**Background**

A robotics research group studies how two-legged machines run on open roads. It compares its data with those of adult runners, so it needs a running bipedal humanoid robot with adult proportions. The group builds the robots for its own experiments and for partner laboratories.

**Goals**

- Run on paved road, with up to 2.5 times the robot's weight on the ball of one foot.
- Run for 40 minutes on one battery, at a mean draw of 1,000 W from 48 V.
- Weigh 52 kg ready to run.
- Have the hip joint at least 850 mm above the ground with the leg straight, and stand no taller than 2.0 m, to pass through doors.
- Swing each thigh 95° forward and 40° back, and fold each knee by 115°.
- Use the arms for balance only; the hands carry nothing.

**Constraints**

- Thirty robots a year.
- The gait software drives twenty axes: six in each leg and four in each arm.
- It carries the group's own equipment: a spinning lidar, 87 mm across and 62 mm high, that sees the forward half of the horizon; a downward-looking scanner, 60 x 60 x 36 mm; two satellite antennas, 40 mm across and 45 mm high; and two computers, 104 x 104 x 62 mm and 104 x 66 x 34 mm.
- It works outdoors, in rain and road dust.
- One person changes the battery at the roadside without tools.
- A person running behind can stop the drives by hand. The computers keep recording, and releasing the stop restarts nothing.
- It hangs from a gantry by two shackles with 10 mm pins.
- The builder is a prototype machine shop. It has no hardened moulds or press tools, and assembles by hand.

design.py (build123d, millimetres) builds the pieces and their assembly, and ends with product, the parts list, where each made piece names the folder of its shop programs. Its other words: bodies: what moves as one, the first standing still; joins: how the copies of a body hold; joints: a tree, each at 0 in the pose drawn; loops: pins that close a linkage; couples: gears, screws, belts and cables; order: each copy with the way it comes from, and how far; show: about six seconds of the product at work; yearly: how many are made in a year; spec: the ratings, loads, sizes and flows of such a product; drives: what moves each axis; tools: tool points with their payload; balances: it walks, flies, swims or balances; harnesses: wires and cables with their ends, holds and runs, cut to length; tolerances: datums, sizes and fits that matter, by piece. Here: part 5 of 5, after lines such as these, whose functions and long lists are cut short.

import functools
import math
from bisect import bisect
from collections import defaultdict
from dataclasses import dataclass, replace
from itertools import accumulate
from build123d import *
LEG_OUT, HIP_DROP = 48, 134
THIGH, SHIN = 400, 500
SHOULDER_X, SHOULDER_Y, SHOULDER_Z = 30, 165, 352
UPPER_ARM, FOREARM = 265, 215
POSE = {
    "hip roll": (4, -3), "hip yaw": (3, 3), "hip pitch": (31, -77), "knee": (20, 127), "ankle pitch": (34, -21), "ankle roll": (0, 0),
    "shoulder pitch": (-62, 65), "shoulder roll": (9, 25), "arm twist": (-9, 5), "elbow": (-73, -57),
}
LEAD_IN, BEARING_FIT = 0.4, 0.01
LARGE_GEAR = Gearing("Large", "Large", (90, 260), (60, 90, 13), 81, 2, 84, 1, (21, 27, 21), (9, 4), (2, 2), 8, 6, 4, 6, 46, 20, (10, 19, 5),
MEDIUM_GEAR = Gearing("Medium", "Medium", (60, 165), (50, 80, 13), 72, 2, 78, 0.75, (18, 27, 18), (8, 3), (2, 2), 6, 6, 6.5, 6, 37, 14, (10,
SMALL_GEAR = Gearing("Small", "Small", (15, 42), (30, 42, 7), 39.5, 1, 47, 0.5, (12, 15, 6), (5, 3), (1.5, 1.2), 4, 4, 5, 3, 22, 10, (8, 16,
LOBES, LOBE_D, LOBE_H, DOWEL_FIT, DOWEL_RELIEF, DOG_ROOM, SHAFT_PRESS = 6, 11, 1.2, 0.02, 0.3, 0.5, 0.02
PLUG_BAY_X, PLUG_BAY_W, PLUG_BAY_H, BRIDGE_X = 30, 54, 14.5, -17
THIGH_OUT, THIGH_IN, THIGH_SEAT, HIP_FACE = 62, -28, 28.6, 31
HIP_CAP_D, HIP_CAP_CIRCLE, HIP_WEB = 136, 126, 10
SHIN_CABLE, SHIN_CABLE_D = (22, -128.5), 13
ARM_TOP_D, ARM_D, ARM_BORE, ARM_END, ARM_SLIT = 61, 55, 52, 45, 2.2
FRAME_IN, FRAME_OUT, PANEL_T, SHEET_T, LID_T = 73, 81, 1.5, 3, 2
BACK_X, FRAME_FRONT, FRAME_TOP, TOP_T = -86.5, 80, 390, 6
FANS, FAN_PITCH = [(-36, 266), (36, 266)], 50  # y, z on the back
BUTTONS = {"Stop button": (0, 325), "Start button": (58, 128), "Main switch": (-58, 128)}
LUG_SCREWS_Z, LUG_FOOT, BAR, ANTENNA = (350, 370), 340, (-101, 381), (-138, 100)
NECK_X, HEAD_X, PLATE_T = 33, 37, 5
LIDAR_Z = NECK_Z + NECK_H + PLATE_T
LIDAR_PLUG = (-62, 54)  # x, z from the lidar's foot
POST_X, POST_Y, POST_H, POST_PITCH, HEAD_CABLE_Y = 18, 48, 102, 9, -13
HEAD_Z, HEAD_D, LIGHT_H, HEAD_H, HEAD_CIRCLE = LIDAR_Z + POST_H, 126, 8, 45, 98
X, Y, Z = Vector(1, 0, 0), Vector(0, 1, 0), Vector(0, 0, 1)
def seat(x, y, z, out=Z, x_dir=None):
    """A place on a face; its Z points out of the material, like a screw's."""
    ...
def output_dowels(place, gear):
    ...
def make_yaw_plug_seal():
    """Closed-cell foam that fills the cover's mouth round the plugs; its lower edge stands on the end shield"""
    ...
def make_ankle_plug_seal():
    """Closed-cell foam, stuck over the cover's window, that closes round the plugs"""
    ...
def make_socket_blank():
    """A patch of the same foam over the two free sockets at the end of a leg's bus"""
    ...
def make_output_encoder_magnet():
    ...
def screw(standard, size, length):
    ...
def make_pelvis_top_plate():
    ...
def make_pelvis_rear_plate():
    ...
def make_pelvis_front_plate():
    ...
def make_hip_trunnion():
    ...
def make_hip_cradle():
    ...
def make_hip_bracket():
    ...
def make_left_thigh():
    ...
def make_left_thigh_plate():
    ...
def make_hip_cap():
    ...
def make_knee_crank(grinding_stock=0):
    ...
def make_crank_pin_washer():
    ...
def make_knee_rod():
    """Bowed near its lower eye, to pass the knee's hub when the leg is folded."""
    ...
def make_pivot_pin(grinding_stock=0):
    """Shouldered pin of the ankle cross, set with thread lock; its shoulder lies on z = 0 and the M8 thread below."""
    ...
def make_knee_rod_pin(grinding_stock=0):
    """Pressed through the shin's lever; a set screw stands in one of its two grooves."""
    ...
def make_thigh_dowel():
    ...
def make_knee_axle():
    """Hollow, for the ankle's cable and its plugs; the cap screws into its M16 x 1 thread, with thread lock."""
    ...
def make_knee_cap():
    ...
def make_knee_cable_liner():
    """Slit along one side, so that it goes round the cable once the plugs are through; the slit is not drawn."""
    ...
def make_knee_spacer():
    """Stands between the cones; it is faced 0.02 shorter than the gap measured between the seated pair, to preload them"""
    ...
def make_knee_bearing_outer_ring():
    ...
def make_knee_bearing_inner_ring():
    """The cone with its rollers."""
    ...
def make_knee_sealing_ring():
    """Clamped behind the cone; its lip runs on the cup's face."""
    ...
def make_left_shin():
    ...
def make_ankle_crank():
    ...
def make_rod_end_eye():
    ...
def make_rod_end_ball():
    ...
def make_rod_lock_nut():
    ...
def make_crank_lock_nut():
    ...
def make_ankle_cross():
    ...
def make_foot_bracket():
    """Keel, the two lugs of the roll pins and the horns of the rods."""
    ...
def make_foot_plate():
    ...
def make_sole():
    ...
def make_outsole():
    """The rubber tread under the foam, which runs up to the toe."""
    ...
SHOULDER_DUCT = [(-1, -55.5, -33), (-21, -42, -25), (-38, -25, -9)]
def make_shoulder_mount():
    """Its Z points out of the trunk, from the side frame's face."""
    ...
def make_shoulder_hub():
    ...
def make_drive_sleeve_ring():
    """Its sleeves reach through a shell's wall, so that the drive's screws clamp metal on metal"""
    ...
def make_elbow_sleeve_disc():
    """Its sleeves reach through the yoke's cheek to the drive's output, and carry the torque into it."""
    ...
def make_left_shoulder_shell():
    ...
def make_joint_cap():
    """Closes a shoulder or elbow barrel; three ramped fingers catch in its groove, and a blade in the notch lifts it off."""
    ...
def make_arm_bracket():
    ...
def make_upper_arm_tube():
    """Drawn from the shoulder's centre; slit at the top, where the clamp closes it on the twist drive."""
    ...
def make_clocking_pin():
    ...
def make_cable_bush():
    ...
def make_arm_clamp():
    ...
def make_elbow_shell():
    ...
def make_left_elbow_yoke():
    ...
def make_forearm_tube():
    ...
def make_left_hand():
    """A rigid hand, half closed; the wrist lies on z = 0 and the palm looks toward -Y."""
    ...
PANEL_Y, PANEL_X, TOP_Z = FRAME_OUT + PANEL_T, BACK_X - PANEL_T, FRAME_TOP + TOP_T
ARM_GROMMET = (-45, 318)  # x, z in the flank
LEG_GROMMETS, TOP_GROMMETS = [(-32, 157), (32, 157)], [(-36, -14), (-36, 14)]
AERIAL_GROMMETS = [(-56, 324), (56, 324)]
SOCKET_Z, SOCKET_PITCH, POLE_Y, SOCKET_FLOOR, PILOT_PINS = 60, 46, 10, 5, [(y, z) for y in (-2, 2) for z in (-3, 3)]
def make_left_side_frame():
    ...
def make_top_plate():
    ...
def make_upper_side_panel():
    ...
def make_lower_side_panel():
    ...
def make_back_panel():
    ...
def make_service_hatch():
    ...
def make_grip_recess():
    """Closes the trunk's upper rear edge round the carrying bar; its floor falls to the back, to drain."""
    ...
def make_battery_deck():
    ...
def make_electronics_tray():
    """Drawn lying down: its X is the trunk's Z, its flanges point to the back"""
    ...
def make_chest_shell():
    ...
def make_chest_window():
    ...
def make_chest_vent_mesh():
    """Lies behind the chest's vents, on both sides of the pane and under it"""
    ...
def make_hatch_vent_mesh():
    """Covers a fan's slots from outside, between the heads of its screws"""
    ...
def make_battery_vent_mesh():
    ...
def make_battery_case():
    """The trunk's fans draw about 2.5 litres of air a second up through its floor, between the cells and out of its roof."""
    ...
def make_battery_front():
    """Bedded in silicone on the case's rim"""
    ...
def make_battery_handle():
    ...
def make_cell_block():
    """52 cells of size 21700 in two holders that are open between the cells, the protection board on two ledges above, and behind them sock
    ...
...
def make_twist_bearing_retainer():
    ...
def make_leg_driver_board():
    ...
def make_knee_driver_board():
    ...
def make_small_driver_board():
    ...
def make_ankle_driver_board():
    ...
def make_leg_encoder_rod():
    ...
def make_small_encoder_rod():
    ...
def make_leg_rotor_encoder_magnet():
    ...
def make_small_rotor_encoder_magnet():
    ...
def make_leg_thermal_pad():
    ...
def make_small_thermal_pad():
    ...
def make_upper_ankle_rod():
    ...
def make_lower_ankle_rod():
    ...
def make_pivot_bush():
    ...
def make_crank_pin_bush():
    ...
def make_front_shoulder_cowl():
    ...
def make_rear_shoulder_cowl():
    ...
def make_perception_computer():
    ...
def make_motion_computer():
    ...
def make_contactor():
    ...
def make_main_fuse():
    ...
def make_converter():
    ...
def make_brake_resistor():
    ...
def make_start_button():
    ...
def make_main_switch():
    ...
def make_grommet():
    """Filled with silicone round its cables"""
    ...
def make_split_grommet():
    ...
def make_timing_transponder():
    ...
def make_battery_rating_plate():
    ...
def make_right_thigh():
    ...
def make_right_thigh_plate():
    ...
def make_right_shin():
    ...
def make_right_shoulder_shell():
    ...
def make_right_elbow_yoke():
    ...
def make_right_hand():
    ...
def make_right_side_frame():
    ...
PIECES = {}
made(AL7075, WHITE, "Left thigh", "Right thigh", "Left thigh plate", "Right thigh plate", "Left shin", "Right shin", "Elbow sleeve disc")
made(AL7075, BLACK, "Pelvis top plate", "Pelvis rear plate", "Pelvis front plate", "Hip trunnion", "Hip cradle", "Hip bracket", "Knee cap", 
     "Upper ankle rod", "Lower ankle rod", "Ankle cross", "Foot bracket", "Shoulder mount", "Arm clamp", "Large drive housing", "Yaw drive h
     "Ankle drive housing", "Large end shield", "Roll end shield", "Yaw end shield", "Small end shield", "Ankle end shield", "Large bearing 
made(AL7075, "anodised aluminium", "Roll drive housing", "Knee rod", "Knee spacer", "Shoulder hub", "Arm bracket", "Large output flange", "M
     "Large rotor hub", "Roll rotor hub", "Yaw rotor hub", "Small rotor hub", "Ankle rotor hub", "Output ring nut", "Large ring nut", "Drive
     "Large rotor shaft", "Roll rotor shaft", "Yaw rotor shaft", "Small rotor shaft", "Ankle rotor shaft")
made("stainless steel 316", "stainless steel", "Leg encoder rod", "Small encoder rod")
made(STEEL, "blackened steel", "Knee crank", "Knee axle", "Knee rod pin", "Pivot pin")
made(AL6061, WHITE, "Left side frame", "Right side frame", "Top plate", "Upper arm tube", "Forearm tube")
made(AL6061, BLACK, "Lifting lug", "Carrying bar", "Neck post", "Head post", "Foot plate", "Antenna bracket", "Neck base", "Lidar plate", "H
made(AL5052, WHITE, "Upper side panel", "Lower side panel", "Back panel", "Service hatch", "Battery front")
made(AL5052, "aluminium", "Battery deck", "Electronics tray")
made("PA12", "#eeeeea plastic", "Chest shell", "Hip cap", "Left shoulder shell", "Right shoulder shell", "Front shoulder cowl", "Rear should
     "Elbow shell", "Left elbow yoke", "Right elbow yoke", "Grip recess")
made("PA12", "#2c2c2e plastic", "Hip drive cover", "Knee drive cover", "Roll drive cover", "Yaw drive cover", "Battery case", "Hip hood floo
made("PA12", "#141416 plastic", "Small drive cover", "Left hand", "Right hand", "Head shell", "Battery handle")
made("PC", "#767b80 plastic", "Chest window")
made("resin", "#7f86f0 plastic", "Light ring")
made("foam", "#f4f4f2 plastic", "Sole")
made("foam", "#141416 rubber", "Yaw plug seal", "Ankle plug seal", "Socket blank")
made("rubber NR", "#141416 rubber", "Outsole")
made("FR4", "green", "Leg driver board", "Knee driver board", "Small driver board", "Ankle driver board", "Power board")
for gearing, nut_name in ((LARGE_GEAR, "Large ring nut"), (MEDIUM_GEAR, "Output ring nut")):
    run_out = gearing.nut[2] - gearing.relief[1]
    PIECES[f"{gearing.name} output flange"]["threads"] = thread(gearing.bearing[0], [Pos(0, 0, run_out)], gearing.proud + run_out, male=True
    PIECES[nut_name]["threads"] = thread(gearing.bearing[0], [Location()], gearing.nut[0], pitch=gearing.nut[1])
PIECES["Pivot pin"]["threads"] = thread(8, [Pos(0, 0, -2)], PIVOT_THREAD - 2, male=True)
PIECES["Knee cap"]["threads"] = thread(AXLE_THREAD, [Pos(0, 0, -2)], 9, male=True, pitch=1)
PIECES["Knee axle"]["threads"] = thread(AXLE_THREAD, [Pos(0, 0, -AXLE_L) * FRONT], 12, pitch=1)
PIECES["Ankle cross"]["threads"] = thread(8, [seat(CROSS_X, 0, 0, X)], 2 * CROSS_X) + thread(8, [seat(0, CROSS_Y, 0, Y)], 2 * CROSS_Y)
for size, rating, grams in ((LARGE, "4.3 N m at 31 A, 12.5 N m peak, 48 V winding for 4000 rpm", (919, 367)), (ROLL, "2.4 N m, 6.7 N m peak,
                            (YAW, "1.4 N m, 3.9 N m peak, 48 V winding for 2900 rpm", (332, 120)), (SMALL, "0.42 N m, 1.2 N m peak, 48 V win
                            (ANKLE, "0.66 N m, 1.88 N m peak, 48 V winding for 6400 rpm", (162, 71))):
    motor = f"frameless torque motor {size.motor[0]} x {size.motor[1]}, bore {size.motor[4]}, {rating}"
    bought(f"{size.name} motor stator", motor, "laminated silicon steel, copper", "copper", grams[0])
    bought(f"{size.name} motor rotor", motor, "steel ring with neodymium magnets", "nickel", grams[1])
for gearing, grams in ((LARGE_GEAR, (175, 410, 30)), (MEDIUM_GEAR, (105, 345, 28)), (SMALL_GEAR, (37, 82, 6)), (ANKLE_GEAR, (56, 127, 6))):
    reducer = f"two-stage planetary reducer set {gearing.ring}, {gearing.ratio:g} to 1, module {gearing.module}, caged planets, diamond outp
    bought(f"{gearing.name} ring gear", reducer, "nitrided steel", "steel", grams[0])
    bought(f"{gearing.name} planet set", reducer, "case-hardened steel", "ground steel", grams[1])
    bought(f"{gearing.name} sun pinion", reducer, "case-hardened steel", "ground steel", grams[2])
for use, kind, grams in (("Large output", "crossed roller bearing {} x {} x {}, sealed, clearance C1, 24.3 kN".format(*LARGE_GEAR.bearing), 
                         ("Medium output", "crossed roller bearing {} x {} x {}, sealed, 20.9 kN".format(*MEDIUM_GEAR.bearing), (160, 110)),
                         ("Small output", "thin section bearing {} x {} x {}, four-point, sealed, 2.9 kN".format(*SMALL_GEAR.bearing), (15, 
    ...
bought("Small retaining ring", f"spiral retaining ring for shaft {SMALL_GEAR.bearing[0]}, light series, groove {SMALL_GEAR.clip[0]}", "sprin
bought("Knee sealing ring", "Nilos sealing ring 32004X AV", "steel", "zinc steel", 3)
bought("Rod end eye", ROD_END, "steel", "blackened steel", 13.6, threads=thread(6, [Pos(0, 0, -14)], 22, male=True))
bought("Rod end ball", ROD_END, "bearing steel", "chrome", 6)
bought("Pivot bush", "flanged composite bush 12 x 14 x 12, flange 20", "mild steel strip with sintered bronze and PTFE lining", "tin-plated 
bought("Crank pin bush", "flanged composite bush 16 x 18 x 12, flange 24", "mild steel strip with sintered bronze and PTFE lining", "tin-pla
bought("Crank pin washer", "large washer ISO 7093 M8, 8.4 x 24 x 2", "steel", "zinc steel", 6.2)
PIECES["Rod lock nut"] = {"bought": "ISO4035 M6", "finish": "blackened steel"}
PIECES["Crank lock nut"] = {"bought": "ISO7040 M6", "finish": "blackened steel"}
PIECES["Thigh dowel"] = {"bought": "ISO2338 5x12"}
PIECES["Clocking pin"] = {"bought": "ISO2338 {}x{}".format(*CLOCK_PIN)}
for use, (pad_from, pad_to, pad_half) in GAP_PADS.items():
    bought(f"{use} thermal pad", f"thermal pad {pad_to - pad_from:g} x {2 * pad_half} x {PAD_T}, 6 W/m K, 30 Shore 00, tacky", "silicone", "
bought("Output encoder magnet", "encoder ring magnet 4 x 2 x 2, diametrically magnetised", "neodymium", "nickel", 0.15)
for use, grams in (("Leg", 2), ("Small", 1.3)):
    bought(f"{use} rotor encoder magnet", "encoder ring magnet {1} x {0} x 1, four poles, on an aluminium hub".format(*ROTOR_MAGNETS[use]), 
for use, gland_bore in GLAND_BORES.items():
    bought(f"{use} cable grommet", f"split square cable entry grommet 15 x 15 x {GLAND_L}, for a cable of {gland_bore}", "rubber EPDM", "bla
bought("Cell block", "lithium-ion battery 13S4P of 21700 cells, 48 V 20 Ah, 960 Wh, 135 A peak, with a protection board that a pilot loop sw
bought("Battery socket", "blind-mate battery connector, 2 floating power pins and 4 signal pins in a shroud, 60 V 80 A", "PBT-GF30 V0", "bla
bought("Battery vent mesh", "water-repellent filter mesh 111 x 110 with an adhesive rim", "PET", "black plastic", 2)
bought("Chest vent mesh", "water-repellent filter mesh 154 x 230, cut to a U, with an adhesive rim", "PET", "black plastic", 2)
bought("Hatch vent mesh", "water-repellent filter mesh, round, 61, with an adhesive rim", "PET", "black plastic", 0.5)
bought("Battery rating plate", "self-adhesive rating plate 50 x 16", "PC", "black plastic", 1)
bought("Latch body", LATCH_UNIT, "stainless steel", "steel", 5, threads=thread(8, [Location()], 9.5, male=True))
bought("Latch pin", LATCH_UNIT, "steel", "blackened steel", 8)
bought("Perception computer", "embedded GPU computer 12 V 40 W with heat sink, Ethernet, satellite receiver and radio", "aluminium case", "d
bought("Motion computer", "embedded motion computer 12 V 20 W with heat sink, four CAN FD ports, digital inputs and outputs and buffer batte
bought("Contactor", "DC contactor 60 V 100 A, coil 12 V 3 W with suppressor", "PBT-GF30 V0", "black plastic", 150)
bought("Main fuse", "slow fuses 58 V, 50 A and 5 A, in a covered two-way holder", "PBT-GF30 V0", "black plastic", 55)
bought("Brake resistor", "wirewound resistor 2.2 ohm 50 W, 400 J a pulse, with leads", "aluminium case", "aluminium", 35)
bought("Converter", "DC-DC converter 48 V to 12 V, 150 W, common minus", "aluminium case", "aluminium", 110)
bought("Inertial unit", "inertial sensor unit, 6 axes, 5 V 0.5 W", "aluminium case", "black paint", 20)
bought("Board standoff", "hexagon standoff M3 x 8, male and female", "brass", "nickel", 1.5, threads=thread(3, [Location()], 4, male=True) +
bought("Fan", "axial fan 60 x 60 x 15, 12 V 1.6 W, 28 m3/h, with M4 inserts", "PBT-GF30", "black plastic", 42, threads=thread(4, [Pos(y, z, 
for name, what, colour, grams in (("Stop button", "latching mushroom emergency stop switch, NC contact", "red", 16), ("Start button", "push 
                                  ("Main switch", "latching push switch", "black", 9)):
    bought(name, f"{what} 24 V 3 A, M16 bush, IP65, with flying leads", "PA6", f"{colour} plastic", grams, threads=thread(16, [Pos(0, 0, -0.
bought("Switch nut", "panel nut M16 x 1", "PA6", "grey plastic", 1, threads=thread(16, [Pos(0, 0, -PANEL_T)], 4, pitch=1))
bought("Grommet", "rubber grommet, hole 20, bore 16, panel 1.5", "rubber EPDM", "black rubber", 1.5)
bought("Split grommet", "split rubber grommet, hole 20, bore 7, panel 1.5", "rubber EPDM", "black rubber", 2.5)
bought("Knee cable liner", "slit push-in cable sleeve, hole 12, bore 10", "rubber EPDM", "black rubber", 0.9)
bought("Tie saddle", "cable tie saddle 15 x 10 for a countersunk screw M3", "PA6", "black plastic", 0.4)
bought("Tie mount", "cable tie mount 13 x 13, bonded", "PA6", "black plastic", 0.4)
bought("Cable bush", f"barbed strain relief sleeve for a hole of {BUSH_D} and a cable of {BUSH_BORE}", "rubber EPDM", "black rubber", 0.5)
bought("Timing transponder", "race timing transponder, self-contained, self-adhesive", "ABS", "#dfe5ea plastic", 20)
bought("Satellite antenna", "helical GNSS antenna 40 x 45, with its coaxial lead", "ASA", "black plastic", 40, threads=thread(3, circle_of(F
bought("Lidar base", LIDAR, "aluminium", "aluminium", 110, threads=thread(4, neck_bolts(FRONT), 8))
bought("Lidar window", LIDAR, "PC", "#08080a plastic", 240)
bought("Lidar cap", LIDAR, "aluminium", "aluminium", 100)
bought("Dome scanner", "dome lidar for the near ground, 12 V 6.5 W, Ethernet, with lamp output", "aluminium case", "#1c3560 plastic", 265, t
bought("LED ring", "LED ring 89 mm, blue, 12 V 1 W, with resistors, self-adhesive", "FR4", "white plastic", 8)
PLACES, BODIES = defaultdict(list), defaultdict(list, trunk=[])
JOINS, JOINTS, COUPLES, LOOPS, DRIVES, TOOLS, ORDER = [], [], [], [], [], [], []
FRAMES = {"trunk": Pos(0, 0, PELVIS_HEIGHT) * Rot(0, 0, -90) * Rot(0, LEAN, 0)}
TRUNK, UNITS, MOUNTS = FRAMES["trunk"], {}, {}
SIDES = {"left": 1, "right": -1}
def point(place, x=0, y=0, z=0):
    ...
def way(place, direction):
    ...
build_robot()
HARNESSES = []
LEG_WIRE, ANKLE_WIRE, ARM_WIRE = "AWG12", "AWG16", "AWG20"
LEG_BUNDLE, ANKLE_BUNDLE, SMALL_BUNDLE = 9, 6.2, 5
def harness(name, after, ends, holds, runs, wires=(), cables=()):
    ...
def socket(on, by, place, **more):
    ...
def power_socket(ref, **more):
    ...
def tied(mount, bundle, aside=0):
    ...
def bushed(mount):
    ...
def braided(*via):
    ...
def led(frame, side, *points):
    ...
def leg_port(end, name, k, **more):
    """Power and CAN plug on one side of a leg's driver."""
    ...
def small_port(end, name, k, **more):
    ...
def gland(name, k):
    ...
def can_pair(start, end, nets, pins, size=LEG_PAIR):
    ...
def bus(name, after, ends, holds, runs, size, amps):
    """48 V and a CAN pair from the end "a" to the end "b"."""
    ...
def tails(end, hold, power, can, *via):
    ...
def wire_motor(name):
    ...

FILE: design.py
def wire_leg(side):
    s, n = SIDES[side], 1 + (side == "right")
    roll, yaw, pitch, knee, upper, lower = (f"{side} {axis}" for axis in ("hip roll", "hip yaw", "hip pitch", "knee", "ankle pitch", "ankle roll"))
    cradle, hip, thigh, shin = (FRAMES[f"{side} {link}"] for link in ("cradle", "hip", "thigh", "shin"))
    fitted = f"Hip cap-{n}"
    bus(f"{side} leg feed", "@back", {"a": power_socket(f"J{2 + n}"), "a can": power_socket(f"J{4 + n}", keyed="labels L and R"), **leg_port("b", roll, s)},
        {"upper": tied(f"{side} upper back", LEG_BUNDLE), "lower": tied(f"{side} lower back", LEG_BUNDLE), "gland": gland(roll, s)},
        [*tails("a", "upper", 100, 120, *led(TRUNK, s, (BACK_X, *LEG_GROMMETS[1]))), braided("upper", 41, "lower", 110, "gland"), *tails("b", "gland", 26, 38)], LEG_WIRE, 21)
    bus(f"{side} roll loop", fitted, {**leg_port("a", roll, -s), **leg_port("b", yaw, -s, after=f"@{yaw} drive")},
        {"gland": gland(roll, -s), "cover": {**tied(f"{side} roll cover", LEG_BUNDLE), "after": UNITS[roll]["cover"]}, "cradle": tied(f"{side} cradle", LEG_BUNDLE, -4.7 * s)},
        [*tails("a", "gland", 26, 38), braided("gland", 150, *led(TRUNK, s, (-170, 12, 3), (-185, 20, -25)), "cover", 200, *led(TRUNK, s, (-120, 30, -170)), "cradle"),
         *tails("b", "cradle", 102, 98, *led(cradle, s, (-66, 2, 35), (-69, -26, 18)))], LEG_WIRE, 20.5)
    bus(f"{side} yaw loop", fitted, {**leg_port("a", yaw, s, after=f"@{yaw} drive"), **leg_port("b", pitch, -s)}, {"cradle": tied(f"{side} cradle", LEG_BUNDLE, 4.7 * s), "gland": gland(pitch, -s)},
        [*tails("a", "cradle", 68, 84, *led(cradle, s, (-60, -26, 16))), braided("cradle", 250, *led(hip, s, (-85, -20, -110), (-108, -12, -175)), "gland"), *tails("b", "gland", 33, 46)], LEG_WIRE, 20)
    swing = POSE["hip pitch"][s < 0] - 11
    slack = hip * Pos(0, 0, -HIP_DROP) * Rot(0, 45 + swing / 2, 0)
    bus(f"{side} hip loop", fitted, {**leg_port("a", pitch, s), **leg_port("b", knee, 1)}, {"gland": gland(pitch, s), "thigh": tied(f"{side} thigh in", LEG_BUNDLE), "hood": gland(knee, 1)},
        [*tails("a", "gland", 33, 46), braided("gland", 250, *led(slack, s, (0, 25, 0.75 * abs(swing) - 180)), "thigh", 85, *led(thigh, s, (-84, 88, -86)), "hood"), *tails("b", "hood", 40, 53)], LEG_WIRE, 16)
    bus(f"{side} knee crossing", fitted, {**leg_port("a", knee, -1), **leg_port("b", upper, s)},
        {**{hold: tied(f"{side} thigh {hold}", ANKLE_BUNDLE) for hold in ("out", "low", "hollow")}, "hood": gland(knee, -1), "bridge": bridge(upper, ANKLE_BUNDLE)},
        [*tails("a", "hood", 45, 53), braided("hood", 100, *led(thigh, s, (-92, 78, -98)), "out", 92, "low", 61, "hollow"),
         braided("hollow", 305, *led(thigh, s, (-5, 47, -305), (5, 46, -340), (0, 44, -393), (0, 25, -THIGH), (0, -30, -THIGH)), *led(shin, s, (0, -57, -18)), "bridge"),
         *tails("b", "bridge", 51, 44)], ANKLE_WIRE, 11)
    bus(f"{side} ankle link", fitted, {**leg_port("a", upper, -s), **leg_port("b", lower, s)},
        {"fork": {"at": point(shin, 18, -s * 69, -122), "along": way(shin, Y * s - Z)}, "bridge": bridge(lower, ANKLE_BUNDLE)},
        [*tails("a", "fork", 44, 34), braided("fork", 158, *led(shin, s, *[(SHIN_CABLE[0], y, SHIN_CABLE[1]) for y in (-40, 22)]), "bridge"), *tails("b", "bridge", 51, 44)], ANKLE_WIRE, 5.5)


def bridge(name, bundle=SMALL_BUNDLE):
    unit = UNITS[name]
    return {"tie": unit["cover"], "at": point(unit["place"], BRIDGE_X, 0, unit["drive"].back_z + bundle / 2), "along": way(unit["place"], X)}


def wire_arm(side):
    s, n = SIDES[side], 1 + (side == "right")
    pitch, roll, twist, elbow = (f"{side} {axis}" for axis in ("shoulder pitch", "shoulder roll", "arm twist", "elbow"))
    shoulder, upper, fitted, (x, z) = FRAMES[f"{side} shoulder"], FRAMES[f"{side} upper arm"], f"@{side} forearm", ARM_GROMMET
    slack = TRUNK * Pos(SHOULDER_X, 0, SHOULDER_Z) * Rot(0, 15 + POSE["shoulder pitch"][s < 0] / 2, 0)
    bus(f"{side} arm feed", fitted, {"a": power_socket(f"J{6 + n}", keyed="both sockets carry the same bus"), **small_port("b", pitch, s)}, {"rail": tied(f"{side} rear rail", SMALL_BUNDLE)},
        [["a", 65, "rail", 175, *led(TRUNK, s, (-56, 52, 300), (-25, 20, 340)), "b"]], ARM_WIRE, 1.5)
    bus(f"{side} shoulder loop", fitted, {"a": power_socket(f"J{8 + n}", keyed="both sockets carry the same bus"), **small_port("b", roll, -s, fitted_in_place=True)},
        {"rail": tied(f"{side} front rail", SMALL_BUNDLE), "flank": tied(f"{side} flank", SMALL_BUNDLE, -3 * s), "bush": bushed(f"{side} shoulder")},
        [["a", 75, "rail"], braided("rail", 115, *led(TRUNK, s, (x + 3, FRAME_OUT, z - 2)), "flank", 250, *led(slack, s, (0, 102, -135)), "bush"),
         ["bush", 105, *led(shoulder, s, *SHOULDER_DUCT), "b"]], ARM_WIRE, 0.5)
    bus(f"{side} arm loop", fitted, {**small_port("a", pitch, -s), **small_port("b", twist, -s, fitted_in_place=True, after=UNITS[twist]["cover"])},
        {"flank": tied(f"{side} flank", SMALL_BUNDLE, 3 * s), "clamp": tied(f"{side} clamp", SMALL_BUNDLE), "bush": bushed(f"{side} upper arm")},
        [braided("a", 160, *led(TRUNK, s, (-25, 25, 358), (x - 3, FRAME_OUT, z - 2)), "flank", 345, *led(slack, s, (0, 110, -165)), *led(upper, s, (-28 * s, -46, -90)),
                 "clamp", 85, *led(upper, s, (20 * s, -45, -100), (6 * s, -45, -126)), "bush"), ["bush", 50, "b"]], ARM_WIRE, 1)
    bus(f"{side} elbow link", fitted, {**small_port("a", twist, s, after=UNITS[twist]["cover"]), **small_port("b", elbow, 1, fitted_in_place=True)}, {"bridge": bridge(elbow)},
        [["a", 145, *led(upper, s, (0, 8, ARM_END - UPPER_ARM), (0, 25, 32 - UPPER_ARM)), "bridge", 42, "b"]], ARM_WIRE, 0.5)


def wire_trunk():
    def link(name, after, a, b, length, via, wires=(), cable=None, holds=None, pairs=(), **run):
        stops = [v if isinstance(v, (str, int)) else point(TRUNK, *v) for v in via]
        harness(name, after, {"a": a, "b": b}, holds or {}, [{"via": ["a", length, *stops, "b"], **run}],
                [[net, f"a.{p}", f"b.{q}", f"{kind} silicone", amps] for net, p, q, kind, amps in wires],
                [{"kind": cable[0], "d": cable[1], "from": "a", "to": "b", "amps": cable[2]}] if cable else pairs)

    def end(on, by, x, y, z, out, **more):
        return socket(on if on[-1].isdigit() else f"{on}-1", by, TRUNK * seat(x, y, z, out, X if abs(out.Y) else Y), **more)

    tray, head, rear = "Power board-1", "@head", "@back"
    link("battery plus", rear, end("Battery socket", "lead", -80, -POLE_Y, SOCKET_Z + 10.5, Z), end("Main fuse", "screw", -26, -11, 262, -X), 95, ["tie", 130], [("BATTERY", 1, 1, "AWG10 red", 34)],
         holds={"tie": tied("battery plus", 5.3)})
    link("battery minus", rear, end("Battery socket", "lead", -80, POLE_Y, SOCKET_Z + 10.5, Z), power_socket("J2", by="ring M4", out=way(TRUNK, -Z)), 21.7, ["tie", 112, (-60, 6, 125)],
         [("GND", 1, 1, "AWG10 black", 34)], holds={"tie": tied("battery minus", 5.3)})
    link("pilot loop", rear, end("Battery socket", "lead", -82, -SOCKET_PITCH / 2, SOCKET_Z + 9, Z, pitch=2), end("Main switch", "solder", PANEL_X + 20, *BUTTONS["Main switch"], X, pitch=4), 23.5, ["tie", 75],
         [("PILOT", 1, 1, "AWG24 violet", 0.02), ("PILOT_RETURN", 2, 2, "AWG24 grey", 0.02)], holds={"tie": tied("battery pilot", 2.6)})
    link("battery data", rear, end("Battery socket", "lead", -82, SOCKET_PITCH / 2, SOCKET_Z + 9, Z), end("Motion computer", "JST GH 3", 12, -30, 311, Z), 23.5,
         ["tie", 310, (-70, 14, 150), (-60, -2, 200), (-60, -22, 300), (-10, -26, 330)], cable=("screened data cable", 3, 0.05), holds={"tie": tied("battery data", 3)})
    link("fuse link", tray, end("Main fuse", "screw", -19, -11, 294, Z), end("Contactor", "screw", -34, -53, 294, Z), 71, [(-26, -32, 318)], [("FUSED", 1, 1, "AWG10 red", 32)])
    link("drive supply", tray, end("Contactor", "screw", -30, -42, 250, -Z), power_socket("J1", by="ring M4", out=way(TRUNK, Z)), 35.5, [], [("+48V", 1, 1, "AWG10 red", 32)])
    link("standby supply", tray, end("Main fuse", "screw", -26, -3, 282, -X), power_socket("J18"), 90, [(-45, 0, 255)], [("STANDBY", 1, 1, "AWG18 red", 2.5)])
    link("converter", tray, end("Converter", "lead", -22, 42, 258, -X, pitch=4), power_socket("J11"), 90, [(-52, 40, 232)],
         [("GND", 1, 1, "AWG18 black", 2.5), ("GND", 2, 2, "AWG18 black", 4), ("GND", 3, 3, "AWG18 black", 4),
          ("STANDBY", 4, 4, "AWG18 red", 2.5), ("+12V", 5, 5, "AWG18 yellow", 4), ("+12V", 6, 6, "AWG18 yellow", 4)])
    link("brake resistor", tray, end("Brake resistor", "lead", -22, 14, 270, -X, pitch=4), power_socket("J20"), 80, [(-52, 12, 246)], [("BRAKE_48V", 1, 1, "AWG16 red", 4.5), ("BRAKE", 2, 2, "AWG16 blue", 4.5)])
    link("contactor coil", tray, end("Contactor", "lead", -40, -58, 250, -Z, pitch=3), power_socket("J16"), 52, [], [("ARMED", 1, 1, "AWG24 orange", 0.25), ("COIL", 2, 2, "AWG24 brown", 0.25)])
    link("stop circuit", rear, end("Stop button", "lead", PANEL_X + 28, *BUTTONS["Stop button"], X, pitch=4), power_socket("J17"), 135, [(-50, -8, 305), (-48, -20, 245)],
         [("STOP_12V", 1, 1, "AWG22 yellow", 0.3), ("RELEASED", 2, 3, "AWG22 orange", 0.3)])
    link("start circuit", rear, end("Start button", "lead", PANEL_X + 20, *BUTTONS["Start button"], X, pitch=4), power_socket("J19"), 90, [(-48, 54, 160)],
         [("RELEASED", 1, 1, "AWG24 orange", 0.3), ("ARMED", 2, 3, "AWG24 white", 0.3)])
    buses = [can_pair("a", "b", (f"{limb}_CANH", f"{limb}_CANL"), (k + 6, k)) for k, limb in enumerate(("LEG_L", "ARM_L", "ARM_R", "LEG_R"), 2)]
    link("motion computer", tray, power_socket("J13"), end("Motion computer", "Micro-Fit 2x6", 12, 10, 311, Z), 185, [(-50, 26, 255), (-45, 18, 315), (-8, 10, 332)],
         [("GND", 1, 1, "AWG20 black", 1.7), ("PC_12V", 7, 7, "AWG20 yellow", 1.7), ("PERMIT", 6, 6, "AWG26 blue", 0.01), ("ARMED_SENSE", 12, 12, "AWG26 grey", 0.01)], pairs=buses)
    link("perception supply", tray, power_socket("J12"), end("Perception computer", "lead", 14, 20, 134, -Z, pitch=4), 150, [(-48, 22, 165), (-36, 20, 128), (-8, 20, 120)],
         [("GND", 1, 1, "AWG16 black", 5.3), ("+12V", 2, 2, "AWG16 yellow", 5.3)])
    link("computer link", tray, end("Motion computer", "JST GH 4", 31, 0, 307, X), end("Perception computer", "JST GH 4", 44, 0, 238, Z), 80, [(52, 0, 285)], cable=("screened Ethernet cable", 3, 0.05))
    link("inertial unit", rear, end("Inertial unit", "lead", -95, 0, -9, Z), end("Motion computer", "JST GH 4", 12, -16, 311, Z), 84,
         ["lower", 41, "upper", 320, (-100, 18, 150), (BACK_X, 28, 161), (-62, 20, 190), (-58, 4, 300), (-10, -12, 330)], cable=("screened sensor cable", 3, 0.1),
         holds={level: tied(f"middle {level} back", 3) for level in ("lower", "upper")})
    for name, on, outlet, s, length, bow in (("lidar", "Lidar cap", (NECK_X + LIDAR_PLUG[0], 0, LIDAR_Z + LIDAR_PLUG[1]), 1, 360, [(-58, 6, 470)]),
                                             ("dome scanner", "Dome scanner", (HEAD_X - 30, HEAD_CABLE_Y, HEAD_Z + 33), -1, 500, [(-58, HEAD_CABLE_Y, 580), (-72, HEAD_CABLE_Y, 490)])):
        link(name, head, end(on, "lead", *outlet, -X), end("Perception computer", "Micro-Fit 2x3", 42, s * 24, 238, Z, keyed="either port will do"), length,
             [*bow, (*TOP_GROMMETS[s > 0], TOP_Z), (5, s * 6, 376), (46, s * 12, 340)], cable=("Ethernet and power cable", 5.5, 1.3), cover="braid")
    link("lamp", "LED ring-1", end("LED ring", "lead", HEAD_X - 15, 39.5, HEAD_Z + 8, Z, pitch=2), end("Dome scanner", "JST GH 2", HEAD_X - 15, 30, HEAD_Z + 30, Y), 27, [],
         [("LAMP", 1, 1, "AWG26 red", 0.1), ("GND", 2, 2, "AWG26 black", 0.1)])
    for n, (side, s) in enumerate(SIDES.items(), 1):
        link(f"{side} fan", rear, end(f"Fan-{3 - n}", "lead", -79, s * 56, FANS[0][1] - 30, -Z, pitch=2), power_socket(f"J{13 + n}"), 150, [(-58, s * 58, 180)], [("GND", 1, 1, "AWG26 black", 0.15), ("AUX_12V", 2, 2, "AWG26 red", 0.15)])
        link(f"{side} antenna", f"Satellite antenna-{n}", end(f"Satellite antenna-{n}", "lead", ANTENNA[0], s * (ANTENNA[1] - 20), LUG_FOOT + 7, Y * -s),
             end("Perception computer", "SMA", 42, s * 43, 238, Z), 148, [(-125, s * 58, 335), (BACK_X, s * AERIAL_GROMMETS[1][0], AERIAL_GROMMETS[1][1]), "tie", 106],
             cable=("coax", 2.8, 0.03), holds={"tie": tied(f"{side} aerial", 2.8)})


for drive_name in UNITS:
    wire_motor(drive_name)
for side_name in SIDES:
    wire_leg(side_name)
    wire_arm(side_name)
wire_trunk()


def copies(piece, shape):
    return [place * shape for place in PLACES[piece]]


if __name__ == "__main__":
    assembly = Compound(children=[
        *copies("Pelvis rear plate", make_pelvis_rear_plate()),  # Pelvis rear plate
        *copies("Inertial unit", make_inertial_unit()),  # Inertial unit
        *copies("Roll drive housing", make_roll_drive_housing()),  # Roll drive housing
        *copies("Medium output flange", make_medium_output_flange()),  # Medium output flange
        *copies("Medium output bearing outer ring", make_medium_output_bearing_outer_ring()),  # Medium output bearing outer ring
        *copies("Medium output bearing inner ring", make_medium_output_bearing_inner_ring()),  # Medium output bearing inner ring
        *copies("Output ring nut", make_output_ring_nut()),  # Output ring nut
        *copies("Medium planet set", make_medium_planet_set()),  # Medium planet set
        *copies("Medium ring gear", make_medium_ring_gear()),  # Medium ring gear
        *copies("Roll motor stator", make_roll_motor_stator()),  # Roll motor stator
        *copies("Roll end shield", make_roll_end_shield()),  # Roll end shield
        *copies("Leg rotor bearing outer ring", make_leg_rotor_bearing_outer_ring()),  # Leg rotor bearing outer ring
        *copies("Leg rotor bearing inner ring", make_leg_rotor_bearing_inner_ring()),  # Leg rotor bearing inner ring
        *copies("Roll rotor shaft", make_roll_rotor_shaft()),  # Roll rotor shaft
        *copies("Medium sun pinion", make_medium_sun_pinion()),  # Medium sun pinion
        *copies("Roll rotor hub", make_roll_rotor_hub()),  # Roll rotor hub
        *copies("Roll motor rotor", make_roll_motor_rotor()),  # Roll motor rotor
        *copies("Leg rotor encoder magnet", make_leg_rotor_encoder_magnet()),  # Leg rotor encoder magnet
        *copies("Small rotor encoder magnet", make_small_rotor_encoder_magnet()),  # Small rotor encoder magnet
        *copies("Leg encoder rod", make_leg_encoder_rod()),  # Leg encoder rod
        *copies("Output encoder magnet", make_output_encoder_magnet()),  # Output encoder magnet
        *copies("Leg thermal pad", make_leg_thermal_pad()),  # Leg thermal pad
        *copies("Leg driver board", make_leg_driver_board()),  # Leg driver board
        *copies("Hip cradle", make_hip_cradle()),  # Hip cradle
        *copies("Tie saddle", make_tie_saddle()),  # Tie saddle
        *copies("Trunnion bearing outer ring", make_trunnion_bearing_outer_ring()),  # Trunnion bearing outer ring
        *copies("Trunnion bearing inner ring", make_trunnion_bearing_inner_ring()),  # Trunnion bearing inner ring
        *copies("Yaw drive housing", make_yaw_drive_housing()),  # Yaw drive housing
        *copies("Yaw motor stator", make_yaw_motor_stator()),  # Yaw motor stator
        *copies("Yaw end shield", make_yaw_end_shield()),  # Yaw end shield
        *copies("Yaw rotor shaft", make_yaw_rotor_shaft()),  # Yaw rotor shaft
        *copies("Yaw rotor hub", make_yaw_rotor_hub()),  # Yaw rotor hub
        *copies("Yaw motor rotor", make_yaw_motor_rotor()),  # Yaw motor rotor
        *copies("Yaw drive cover", make_yaw_drive_cover()),  # Yaw drive cover
        *copies("Hip bracket", make_hip_bracket()),  # Hip bracket
        *copies("Large drive housing", make_large_drive_housing()),  # Large drive housing
        *copies("Large output flange", make_large_output_flange()),  # Large output flange
        *copies("Large output bearing outer ring", make_large_output_bearing_outer_ring()),  # Large output bearing outer ring
        *copies("Large output bearing inner ring", make_large_output_bearing_inner_ring()),  # Large output bearing inner ring
        *copies("Large ring nut", make_large_ring_nut()),  # Large ring nut
        *copies("Large bearing retainer", make_large_bearing_retainer()),  # Large bearing retainer
        *copies("Large planet set", make_large_planet_set()),  # Large planet set
        *copies("Large ring gear", make_large_ring_gear()),  # Large ring gear
        *copies("Large motor stator", make_large_motor_stator()),  # Large motor stator
        *copies("Large end shield", make_large_end_shield()),  # Large end shield
        *copies("Large rotor shaft", make_large_rotor_shaft()),  # Large rotor shaft
        *copies("Large sun pinion", make_large_sun_pinion()),  # Large sun pinion
        *copies("Large rotor hub", make_large_rotor_hub()),  # Large rotor hub
        *copies("Large motor rotor", make_large_motor_rotor()),  # Large motor rotor
        *copies("Pelvis top plate", make_pelvis_top_plate()),  # Pelvis top plate

        *copies("Left side frame", make_left_side_frame()),  # Left side frame
        *copies("Tie mount", make_tie_mount()),  # Tie mount
        *copies("Right side frame", make_right_side_frame()),  # Right side frame
        *copies("Pelvis front plate", make_pelvis_front_plate()),  # Pelvis front plate
        *copies("Hip trunnion", make_hip_trunnion()),  # Hip trunnion
        *copies("Battery deck", make_battery_deck()),  # Battery deck
        *copies("Electronics tray", make_electronics_tray()),  # Electronics tray
        *copies("Perception computer", make_perception_computer()),  # Perception computer
        *copies("Motion computer", make_motion_computer()),  # Motion computer
        *copies("Contactor", make_contactor()),  # Contactor
        *copies("Main fuse", make_main_fuse()),  # Main fuse
        *copies("Brake resistor", make_brake_resistor()),  # Brake resistor
        *copies("Converter", make_converter()),  # Converter
        *copies("Board standoff", make_board_standoff()),  # Board standoff
        *copies("Power board", make_power_board()),  # Power board
        *copies("Top plate", make_top_plate()),  # Top plate
        *copies("Upper side panel", make_upper_side_panel()),  # Upper side panel
        *copies("Lower side panel", make_lower_side_panel()),  # Lower side panel
        *copies("Grommet", make_grommet()),  # Grommet
        *copies("Timing transponder", make_timing_transponder()),  # Timing transponder
        *copies("Shoulder mount", make_shoulder_mount()),  # Shoulder mount
        *copies("Small drive housing", make_small_drive_housing()),  # Small drive housing
        *copies("Small output flange", make_small_output_flange()),  # Small output flange
        *copies("Small output bearing outer ring", make_small_output_bearing_outer_ring()),  # Small output bearing outer ring
        *copies("Small output bearing inner ring", make_small_output_bearing_inner_ring()),  # Small output bearing inner ring
        *copies("Small retaining ring", make_small_retaining_ring()),  # Small retaining ring
        *copies("Small planet set", make_small_planet_set()),  # Small planet set
        *copies("Small ring gear", make_small_ring_gear()),  # Small ring gear
        *copies("Small motor stator", make_small_motor_stator()),  # Small motor stator
        *copies("Small end shield", make_small_end_shield()),  # Small end shield
        *copies("Small rotor bearing outer ring", make_small_rotor_bearing_outer_ring()),  # Small rotor bearing outer ring
        *copies("Small rotor bearing inner ring", make_small_rotor_bearing_inner_ring()),  # Small rotor bearing inner ring
        *copies("Small rotor shaft", make_small_rotor_shaft()),  # Small rotor shaft
        *copies("Small sun pinion", make_small_sun_pinion()),  # Small sun pinion
        *copies("Small rotor hub", make_small_rotor_hub()),  # Small rotor hub
        *copies("Small motor rotor", make_small_motor_rotor()),  # Small motor rotor
        *copies("Small encoder rod", make_small_encoder_rod()),  # Small encoder rod
        *copies("Small thermal pad", make_small_thermal_pad()),  # Small thermal pad
        *copies("Small driver board", make_small_driver_board()),  # Small driver board
        *copies("Small drive cover", make_small_drive_cover()),  # Small drive cover
        *copies("Shoulder hub", make_shoulder_hub()),  # Shoulder hub
        *copies("Left shoulder shell", make_left_shoulder_shell()),  # Left shoulder shell
        *copies("Cable bush", make_cable_bush()),  # Cable bush
        *copies("Drive sleeve ring", make_drive_sleeve_ring()),  # Drive sleeve ring
        *copies("Twist bearing retainer", make_twist_bearing_retainer()),  # Twist bearing retainer
        *copies("Clocking pin", make_clocking_pin()),  # Clocking pin
        *copies("Upper arm tube", make_upper_arm_tube()),  # Upper arm tube
        *copies("Arm clamp", make_arm_clamp()),  # Arm clamp
        *copies("Arm bracket", make_arm_bracket()),  # Arm bracket
        *copies("Front shoulder cowl", make_front_shoulder_cowl()),  # Front shoulder cowl
        *copies("Rear shoulder cowl", make_rear_shoulder_cowl()),  # Rear shoulder cowl
        *copies("Elbow shell", make_elbow_shell()),  # Elbow shell
        *copies("Left elbow yoke", make_left_elbow_yoke()),  # Left elbow yoke
        *copies("Elbow sleeve disc", make_elbow_sleeve_disc()),  # Elbow sleeve disc
        *copies("Forearm tube", make_forearm_tube()),  # Forearm tube
        *copies("Left hand", make_left_hand()),  # Left hand
        *copies("Right shoulder shell", make_right_shoulder_shell()),  # Right shoulder shell
        *copies("Right elbow yoke", make_right_elbow_yoke()),  # Right elbow yoke
        *copies("Right hand", make_right_hand()),  # Right hand
        *copies("Left thigh", make_left_thigh()),  # Left thigh
        *copies("Knee driver board", make_knee_driver_board()),  # Knee driver board
        *copies("Knee crank", make_knee_crank()),  # Knee crank
        *copies("Left shin", make_left_shin()),  # Left shin
        *copies("Knee bearing outer ring", make_knee_bearing_outer_ring()),  # Knee bearing outer ring
        *copies("Knee bearing inner ring", make_knee_bearing_inner_ring()),  # Knee bearing inner ring
        *copies("Knee sealing ring", make_knee_sealing_ring()),  # Knee sealing ring
        *copies("Knee spacer", make_knee_spacer()),  # Knee spacer
        *copies("Pivot bush", make_pivot_bush()),  # Pivot bush
        *copies("Foot bracket", make_foot_bracket()),  # Foot bracket
        *copies("Ankle cross", make_ankle_cross()),  # Ankle cross
        *copies("Pivot pin", make_pivot_pin()),  # Pivot pin
        *copies("Foot plate", make_foot_plate()),  # Foot plate
        *copies("Sole", make_sole()),  # Sole
        *copies("Outsole", make_outsole()),  # Outsole
        *copies("Ankle drive housing", make_ankle_drive_housing()),  # Ankle drive housing
        *copies("Ankle planet set", make_ankle_planet_set()),  # Ankle planet set
        *copies("Ankle ring gear", make_ankle_ring_gear()),  # Ankle ring gear
        *copies("Ankle motor stator", make_ankle_motor_stator()),  # Ankle motor stator
        *copies("Ankle end shield", make_ankle_end_shield()),  # Ankle end shield
        *copies("Ankle rotor shaft", make_ankle_rotor_shaft()),  # Ankle rotor shaft
        *copies("Ankle sun pinion", make_ankle_sun_pinion()),  # Ankle sun pinion
        *copies("Ankle rotor hub", make_ankle_rotor_hub()),  # Ankle rotor hub
        *copies("Ankle motor rotor", make_ankle_motor_rotor()),  # Ankle motor rotor
        *copies("Ankle driver board", make_ankle_driver_board()),  # Ankle driver board
        *copies("Ankle crank", make_ankle_crank()),  # Ankle crank
        *copies("Upper ankle rod", make_upper_ankle_rod()),  # Upper ankle rod
        *copies("Rod end eye", make_rod_end_eye()),  # Rod end eye
        *copies("Rod end ball", make_rod_end_ball()),  # Rod end ball
        *copies("Rod lock nut", make_rod_lock_nut()),  # Rod lock nut
        *copies("Lower ankle rod", make_lower_ankle_rod()),  # Lower ankle rod
        *copies("Knee rod", make_knee_rod()),  # Knee rod
        *copies("Crank pin bush", make_crank_pin_bush()),  # Crank pin bush
        *copies("Knee rod pin", make_knee_rod_pin()),  # Knee rod pin
        *copies("Crank pin washer", make_crank_pin_washer()),  # Crank pin washer
        *copies("Thigh dowel", make_thigh_dowel()),  # Thigh dowel
        *copies("Left thigh plate", make_left_thigh_plate()),  # Left thigh plate
        *copies("Knee axle", make_knee_axle()),  # Knee axle
        *copies("Knee cap", make_knee_cap()),  # Knee cap
        *copies("Hip cap", make_hip_cap()),  # Hip cap
        *copies("Right thigh", make_right_thigh()),  # Right thigh
        *copies("Right shin", make_right_shin()),  # Right shin
        *copies("Right thigh plate", make_right_thigh_plate()),  # Right thigh plate
        *copies("Lidar plate", make_lidar_plate()),  # Lidar plate
        *copies("Head post", make_head_post()),  # Head post
        *copies("Lidar base", make_lidar_base()),  # Lidar base
        *copies("Lidar window", make_lidar_window()),  # Lidar window
        *copies("Lidar cap", make_lidar_cap()),  # Lidar cap
        *copies("Neck post", make_neck_post()),  # Neck post
        *copies("Neck base", make_neck_base()),  # Neck base
        *copies("Head floor", make_head_floor()),  # Head floor
        *copies("Dome scanner", make_dome_scanner()),  # Dome scanner
        *copies("LED ring", make_led_ring()),  # LED ring
        *copies("Light ring", make_light_ring()),  # Light ring
        *copies("Head shell", make_head_shell()),  # Head shell
        *copies("Split grommet", make_split_grommet()),  # Split grommet
        *copies("Back panel", make_back_panel()),  # Back panel
        *copies("Battery socket", make_battery_socket()),  # Battery socket
        *copies("Stop button", make_stop_button()),  # Stop button
        *copies("Switch nut", make_switch_nut()),  # Switch nut
        *copies("Start button", make_start_button()),  # Start button
        *copies("Main switch", make_main_switch()),  # Main switch
        *copies("Grip recess", make_grip_recess()),  # Grip recess
        *copies("Carrying bar", make_carrying_bar()),  # Carrying bar
        *copies("Lifting lug", make_lifting_lug()),  # Lifting lug
        *copies("Antenna bracket", make_antenna_bracket()),  # Antenna bracket
        *copies("Satellite antenna", make_satellite_antenna()),  # Satellite antenna
        *copies("Service hatch", make_service_hatch()),  # Service hatch
        *copies("Fan", make_fan()),  # Fan
        *copies("Knee cable liner", make_knee_cable_liner()),  # Knee cable liner
        *copies("Roll drive cover", make_roll_drive_cover()),  # Roll drive cover
        *copies("Hip drive cover", make_hip_drive_cover()),  # Hip drive cover
        *copies("Knee drive cover", make_knee_drive_cover()),  # Knee drive cover
        *copies("Roll hood floor", make_roll_hood_floor()),  # Roll hood floor
        *copies("Hip hood floor", make_hip_hood_floor()),  # Hip hood floor
        *copies("Knee hood floor", make_knee_hood_floor()),  # Knee hood floor
        *copies("Leg cable grommet", make_leg_cable_grommet()),  # Leg cable grommet
        *copies("Ankle cable grommet", make_ankle_cable_grommet()),  # Ankle cable grommet
        *copies("Yaw plug seal", make_yaw_plug_seal()),  # Yaw plug seal
        *copies("Ankle plug seal", make_ankle_plug_seal()),  # Ankle plug seal
        *copies("Socket blank", make_socket_blank()),  # Socket blank
        *copies("Crank lock nut", make_crank_lock_nut()),  # Crank lock nut
        *copies("Battery vent mesh", make_battery_vent_mesh()),  # Battery vent mesh
        *copies("Chest vent mesh", make_chest_vent_mesh()),  # Chest vent mesh
        *copies("Hatch vent mesh", make_hatch_vent_mesh()),  # Hatch vent mesh
        *copies("Joint cap", make_joint_cap()),  # Joint cap
        *copies("Chest shell", make_chest_shell()),  # Chest shell
        *copies("Chest window", make_chest_window()),  # Chest window
        *copies("Battery case", make_battery_case()),  # Battery case
        *copies("Cell block", make_cell_block()),  # Cell block
        *copies("Battery front", make_battery_front()),  # Battery front
        *copies("Battery handle", make_battery_handle()),  # Battery handle
        *copies("Battery rating plate", make_battery_rating_plate()),  # Battery rating plate
        *copies("Latch body", make_latch_body()),  # Latch body
        *copies("Latch pin", make_latch_pin()),  # Latch pin
        *copies("Button screw M3x6, thread lock", screw("ISO7380", 3, 6)),  # Button screw M3x6, thread lock
        *copies("Button screw M3x8, nylon patch", screw("ISO7380", 3, 8)),  # Button screw M3x8, nylon patch
        *copies("Button screw M3x8, thread lock", screw("ISO7380", 3, 8)),  # Button screw M3x8, thread lock
        *copies("Button screw M4x10, thread lock", screw("ISO7380", 4, 10)),  # Button screw M4x10, thread lock
        *copies("Button screw M4x12, thread lock", screw("ISO7380", 4, 12)),  # Button screw M4x12, thread lock
        *copies("Button screw M8x12, thread lock", screw("ISO7380", 8, 12)),  # Button screw M8x12, thread lock
        *copies("Cap screw M2.5x6, thread lock", screw("ISO4762", 2.5, 6)),  # Cap screw M2.5x6, thread lock
        *copies("Cap screw M2.5x8, thread lock", screw("ISO4762", 2.5, 8)),  # Cap screw M2.5x8, thread lock
        *copies("Cap screw M2x6, thread lock", screw("ISO4762", 2, 6)),  # Cap screw M2x6, thread lock
        *copies("Cap screw M2x8, thread lock", screw("ISO4762", 2, 8)),  # Cap screw M2x8, thread lock
        *copies("Cap screw M3x10, thread lock", screw("ISO4762", 3, 10)),  # Cap screw M3x10, thread lock
        *copies("Cap screw M3x12, thread lock", screw("ISO4762", 3, 12)),  # Cap screw M3x12, thread lock
        *copies("Cap screw M3x14, thread lock", screw("ISO4762", 3, 14)),  # Cap screw M3x14, thread lock
        *copies("Cap screw M3x16, thread lock", screw("ISO4762", 3, 16)),  # Cap screw M3x16, thread lock
        *copies("Cap screw M3x6, thread lock", screw("ISO4762", 3, 6)),  # Cap screw M3x6, thread lock
        *copies("Cap screw M3x8, thread lock", screw("ISO4762", 3, 8)),  # Cap screw M3x8, thread lock
        *copies("Cap screw M4x16, thread lock", screw("ISO4762", 4, 16)),  # Cap screw M4x16, thread lock
        *copies("Cap screw M4x70, thread lock", screw("ISO4762", 4, 70)),  # Cap screw M4x70, thread lock
        *copies("Cap screw M5x12, thread lock", screw("ISO4762", 5, 12)),  # Cap screw M5x12, thread lock
        *copies("Cap screw M6x20, thread lock", screw("ISO4762", 6, 20)),  # Cap screw M6x20, thread lock
        *copies("Cap screw M6x25, thread lock", screw("ISO4762", 6, 25)),  # Cap screw M6x25, thread lock
        *copies("Cap screw M6x30, thread lock", screw("ISO4762", 6, 30)),  # Cap screw M6x30, thread lock
        *copies("Countersunk screw M3x10, thread lock", screw("ISO10642", 3, 10)),  # Countersunk screw M3x10, thread lock
        *copies("Countersunk screw M3x6, thread lock", screw("ISO10642", 3, 6)),  # Countersunk screw M3x6, thread lock
        *copies("Countersunk screw M3x8, thread lock", screw("ISO10642", 3, 8)),  # Countersunk screw M3x8, thread lock
        *copies("Countersunk screw M4x12, thread lock", screw("ISO10642", 4, 12)),  # Countersunk screw M4x12, thread lock
        *copies("Countersunk screw M5x20, thread lock", screw("ISO10642", 5, 20)),  # Countersunk screw M5x20, thread lock
        *copies("Countersunk screw M6x18, thread lock", screw("ISO10642", 6, 18)),  # Countersunk screw M6x18, thread lock
        *copies("Set screw M4x8, thread lock", screw("ISO4026", 4, 8)),  # Set screw M4x8, thread lock
        *copies("Tapping screw 2.9x13", screw("TAPPING", 2.9, 13)),  # Tapping screw 2.9x13
        *copies("Tapping screw 2.9x6.5", screw("TAPPING", 2.9, 6.5)),  # Tapping screw 2.9x6.5
        *copies("Tapping screw 2.9x9.5", screw("TAPPING", 2.9, 9.5)),  # Tapping screw 2.9x9.5
    ])


def stride(**angles):
    return {f"{side} {axis.replace('_', ' ')}": value - POSE[axis.replace("_", " ")][k] for axis, pair in angles.items() for k, (side, value) in enumerate(zip(SIDES, pair))}


def other_foot(angles):
    return {axis: pair[::-1] for axis, pair in angles.items()}


TOE_OFF = {axis.replace(" ", "_"): pair for axis, pair in POSE.items()}
FLIGHT = dict(hip_roll=(3, 2), hip_yaw=(4, 4), hip_pitch=(18, -62), knee=(85, 62), ankle_pitch=(20, -5), ankle_roll=(3, -3),
              shoulder_pitch=(-35, 45), shoulder_roll=(18, 24), arm_twist=(-8, 15), elbow=(-100, -60))
STANCE = dict(hip_roll=(4, 0), hip_yaw=(0, 0), hip_pitch=(-32, -30), knee=(125, 45), ankle_pitch=(5, -20), ankle_roll=(0, 0),
              shoulder_pitch=(8, 5), shoulder_roll=(22, 22), arm_twist=(10, 10), elbow=(-80, -80))
STEP = [FLIGHT, STANCE, other_foot(TOE_OFF), other_foot(FLIGHT), other_foot(STANCE), TOE_OFF]

TOLERANCES = {  # the cage's dowels must share the load
    f"{gear.name} output flange": {"general": "ISO 2768-fH", "datums": [[gear.bearing[0] / 2 - 1, 0, -gear.proud], [(gear.bearing[0] + BEARING_FIT) / 2, 0, 2]],
                                   "features": [{"at": point(pin), "d": gear.dowel - DOWEL_FIT, "position": 0.02} for pin in output_dowels(Location(), gear)]}
    for gear in (MEDIUM_GEAR, SMALL_GEAR)
}
for side_name, hand in SIDES.items():
    hip_face = seat(0, hand * HIP_FACE, 0, Y * hand)
    TOLERANCES[f"{side_name.title()} thigh"] = {
        "general": "ISO 2768-mK", "datums": [point(hip_face, LARGE_GEAR.pilot / 2 + 4), point(hip_face, LARGE_GEAR.pilot / 2, 0, HIP_WEB / 2)],
        "features": [{"at": point(pin, z=HIP_WEB / 2), "d": LARGE_GEAR.dowel + DOWEL_FIT, "position": 0.02} for pin in output_dowels(hip_face, LARGE_GEAR)]}

product = {
    "name": "Running bipedal humanoid robot",
    "yearly": 30,
    "pieces": PIECES,
    "bodies": BODIES,
    "joins": JOINS,
    "joints": JOINTS,
    "loops": LOOPS,
    "couples": COUPLES,
    "drives": DRIVES,
    "tools": TOOLS,
    "balances": True,
    "harnesses": HARNESSES,
    "order": ORDER,
    "tolerances": TOLERANCES,
    "show": [{"move": stride(**angles), "seconds": 0.5} for angles in STEP * 2],
    "spec": {"grams": 52000, "volts": 48, "watts": 1000, "run_hours": 0.67, "use": "outdoor"},
}
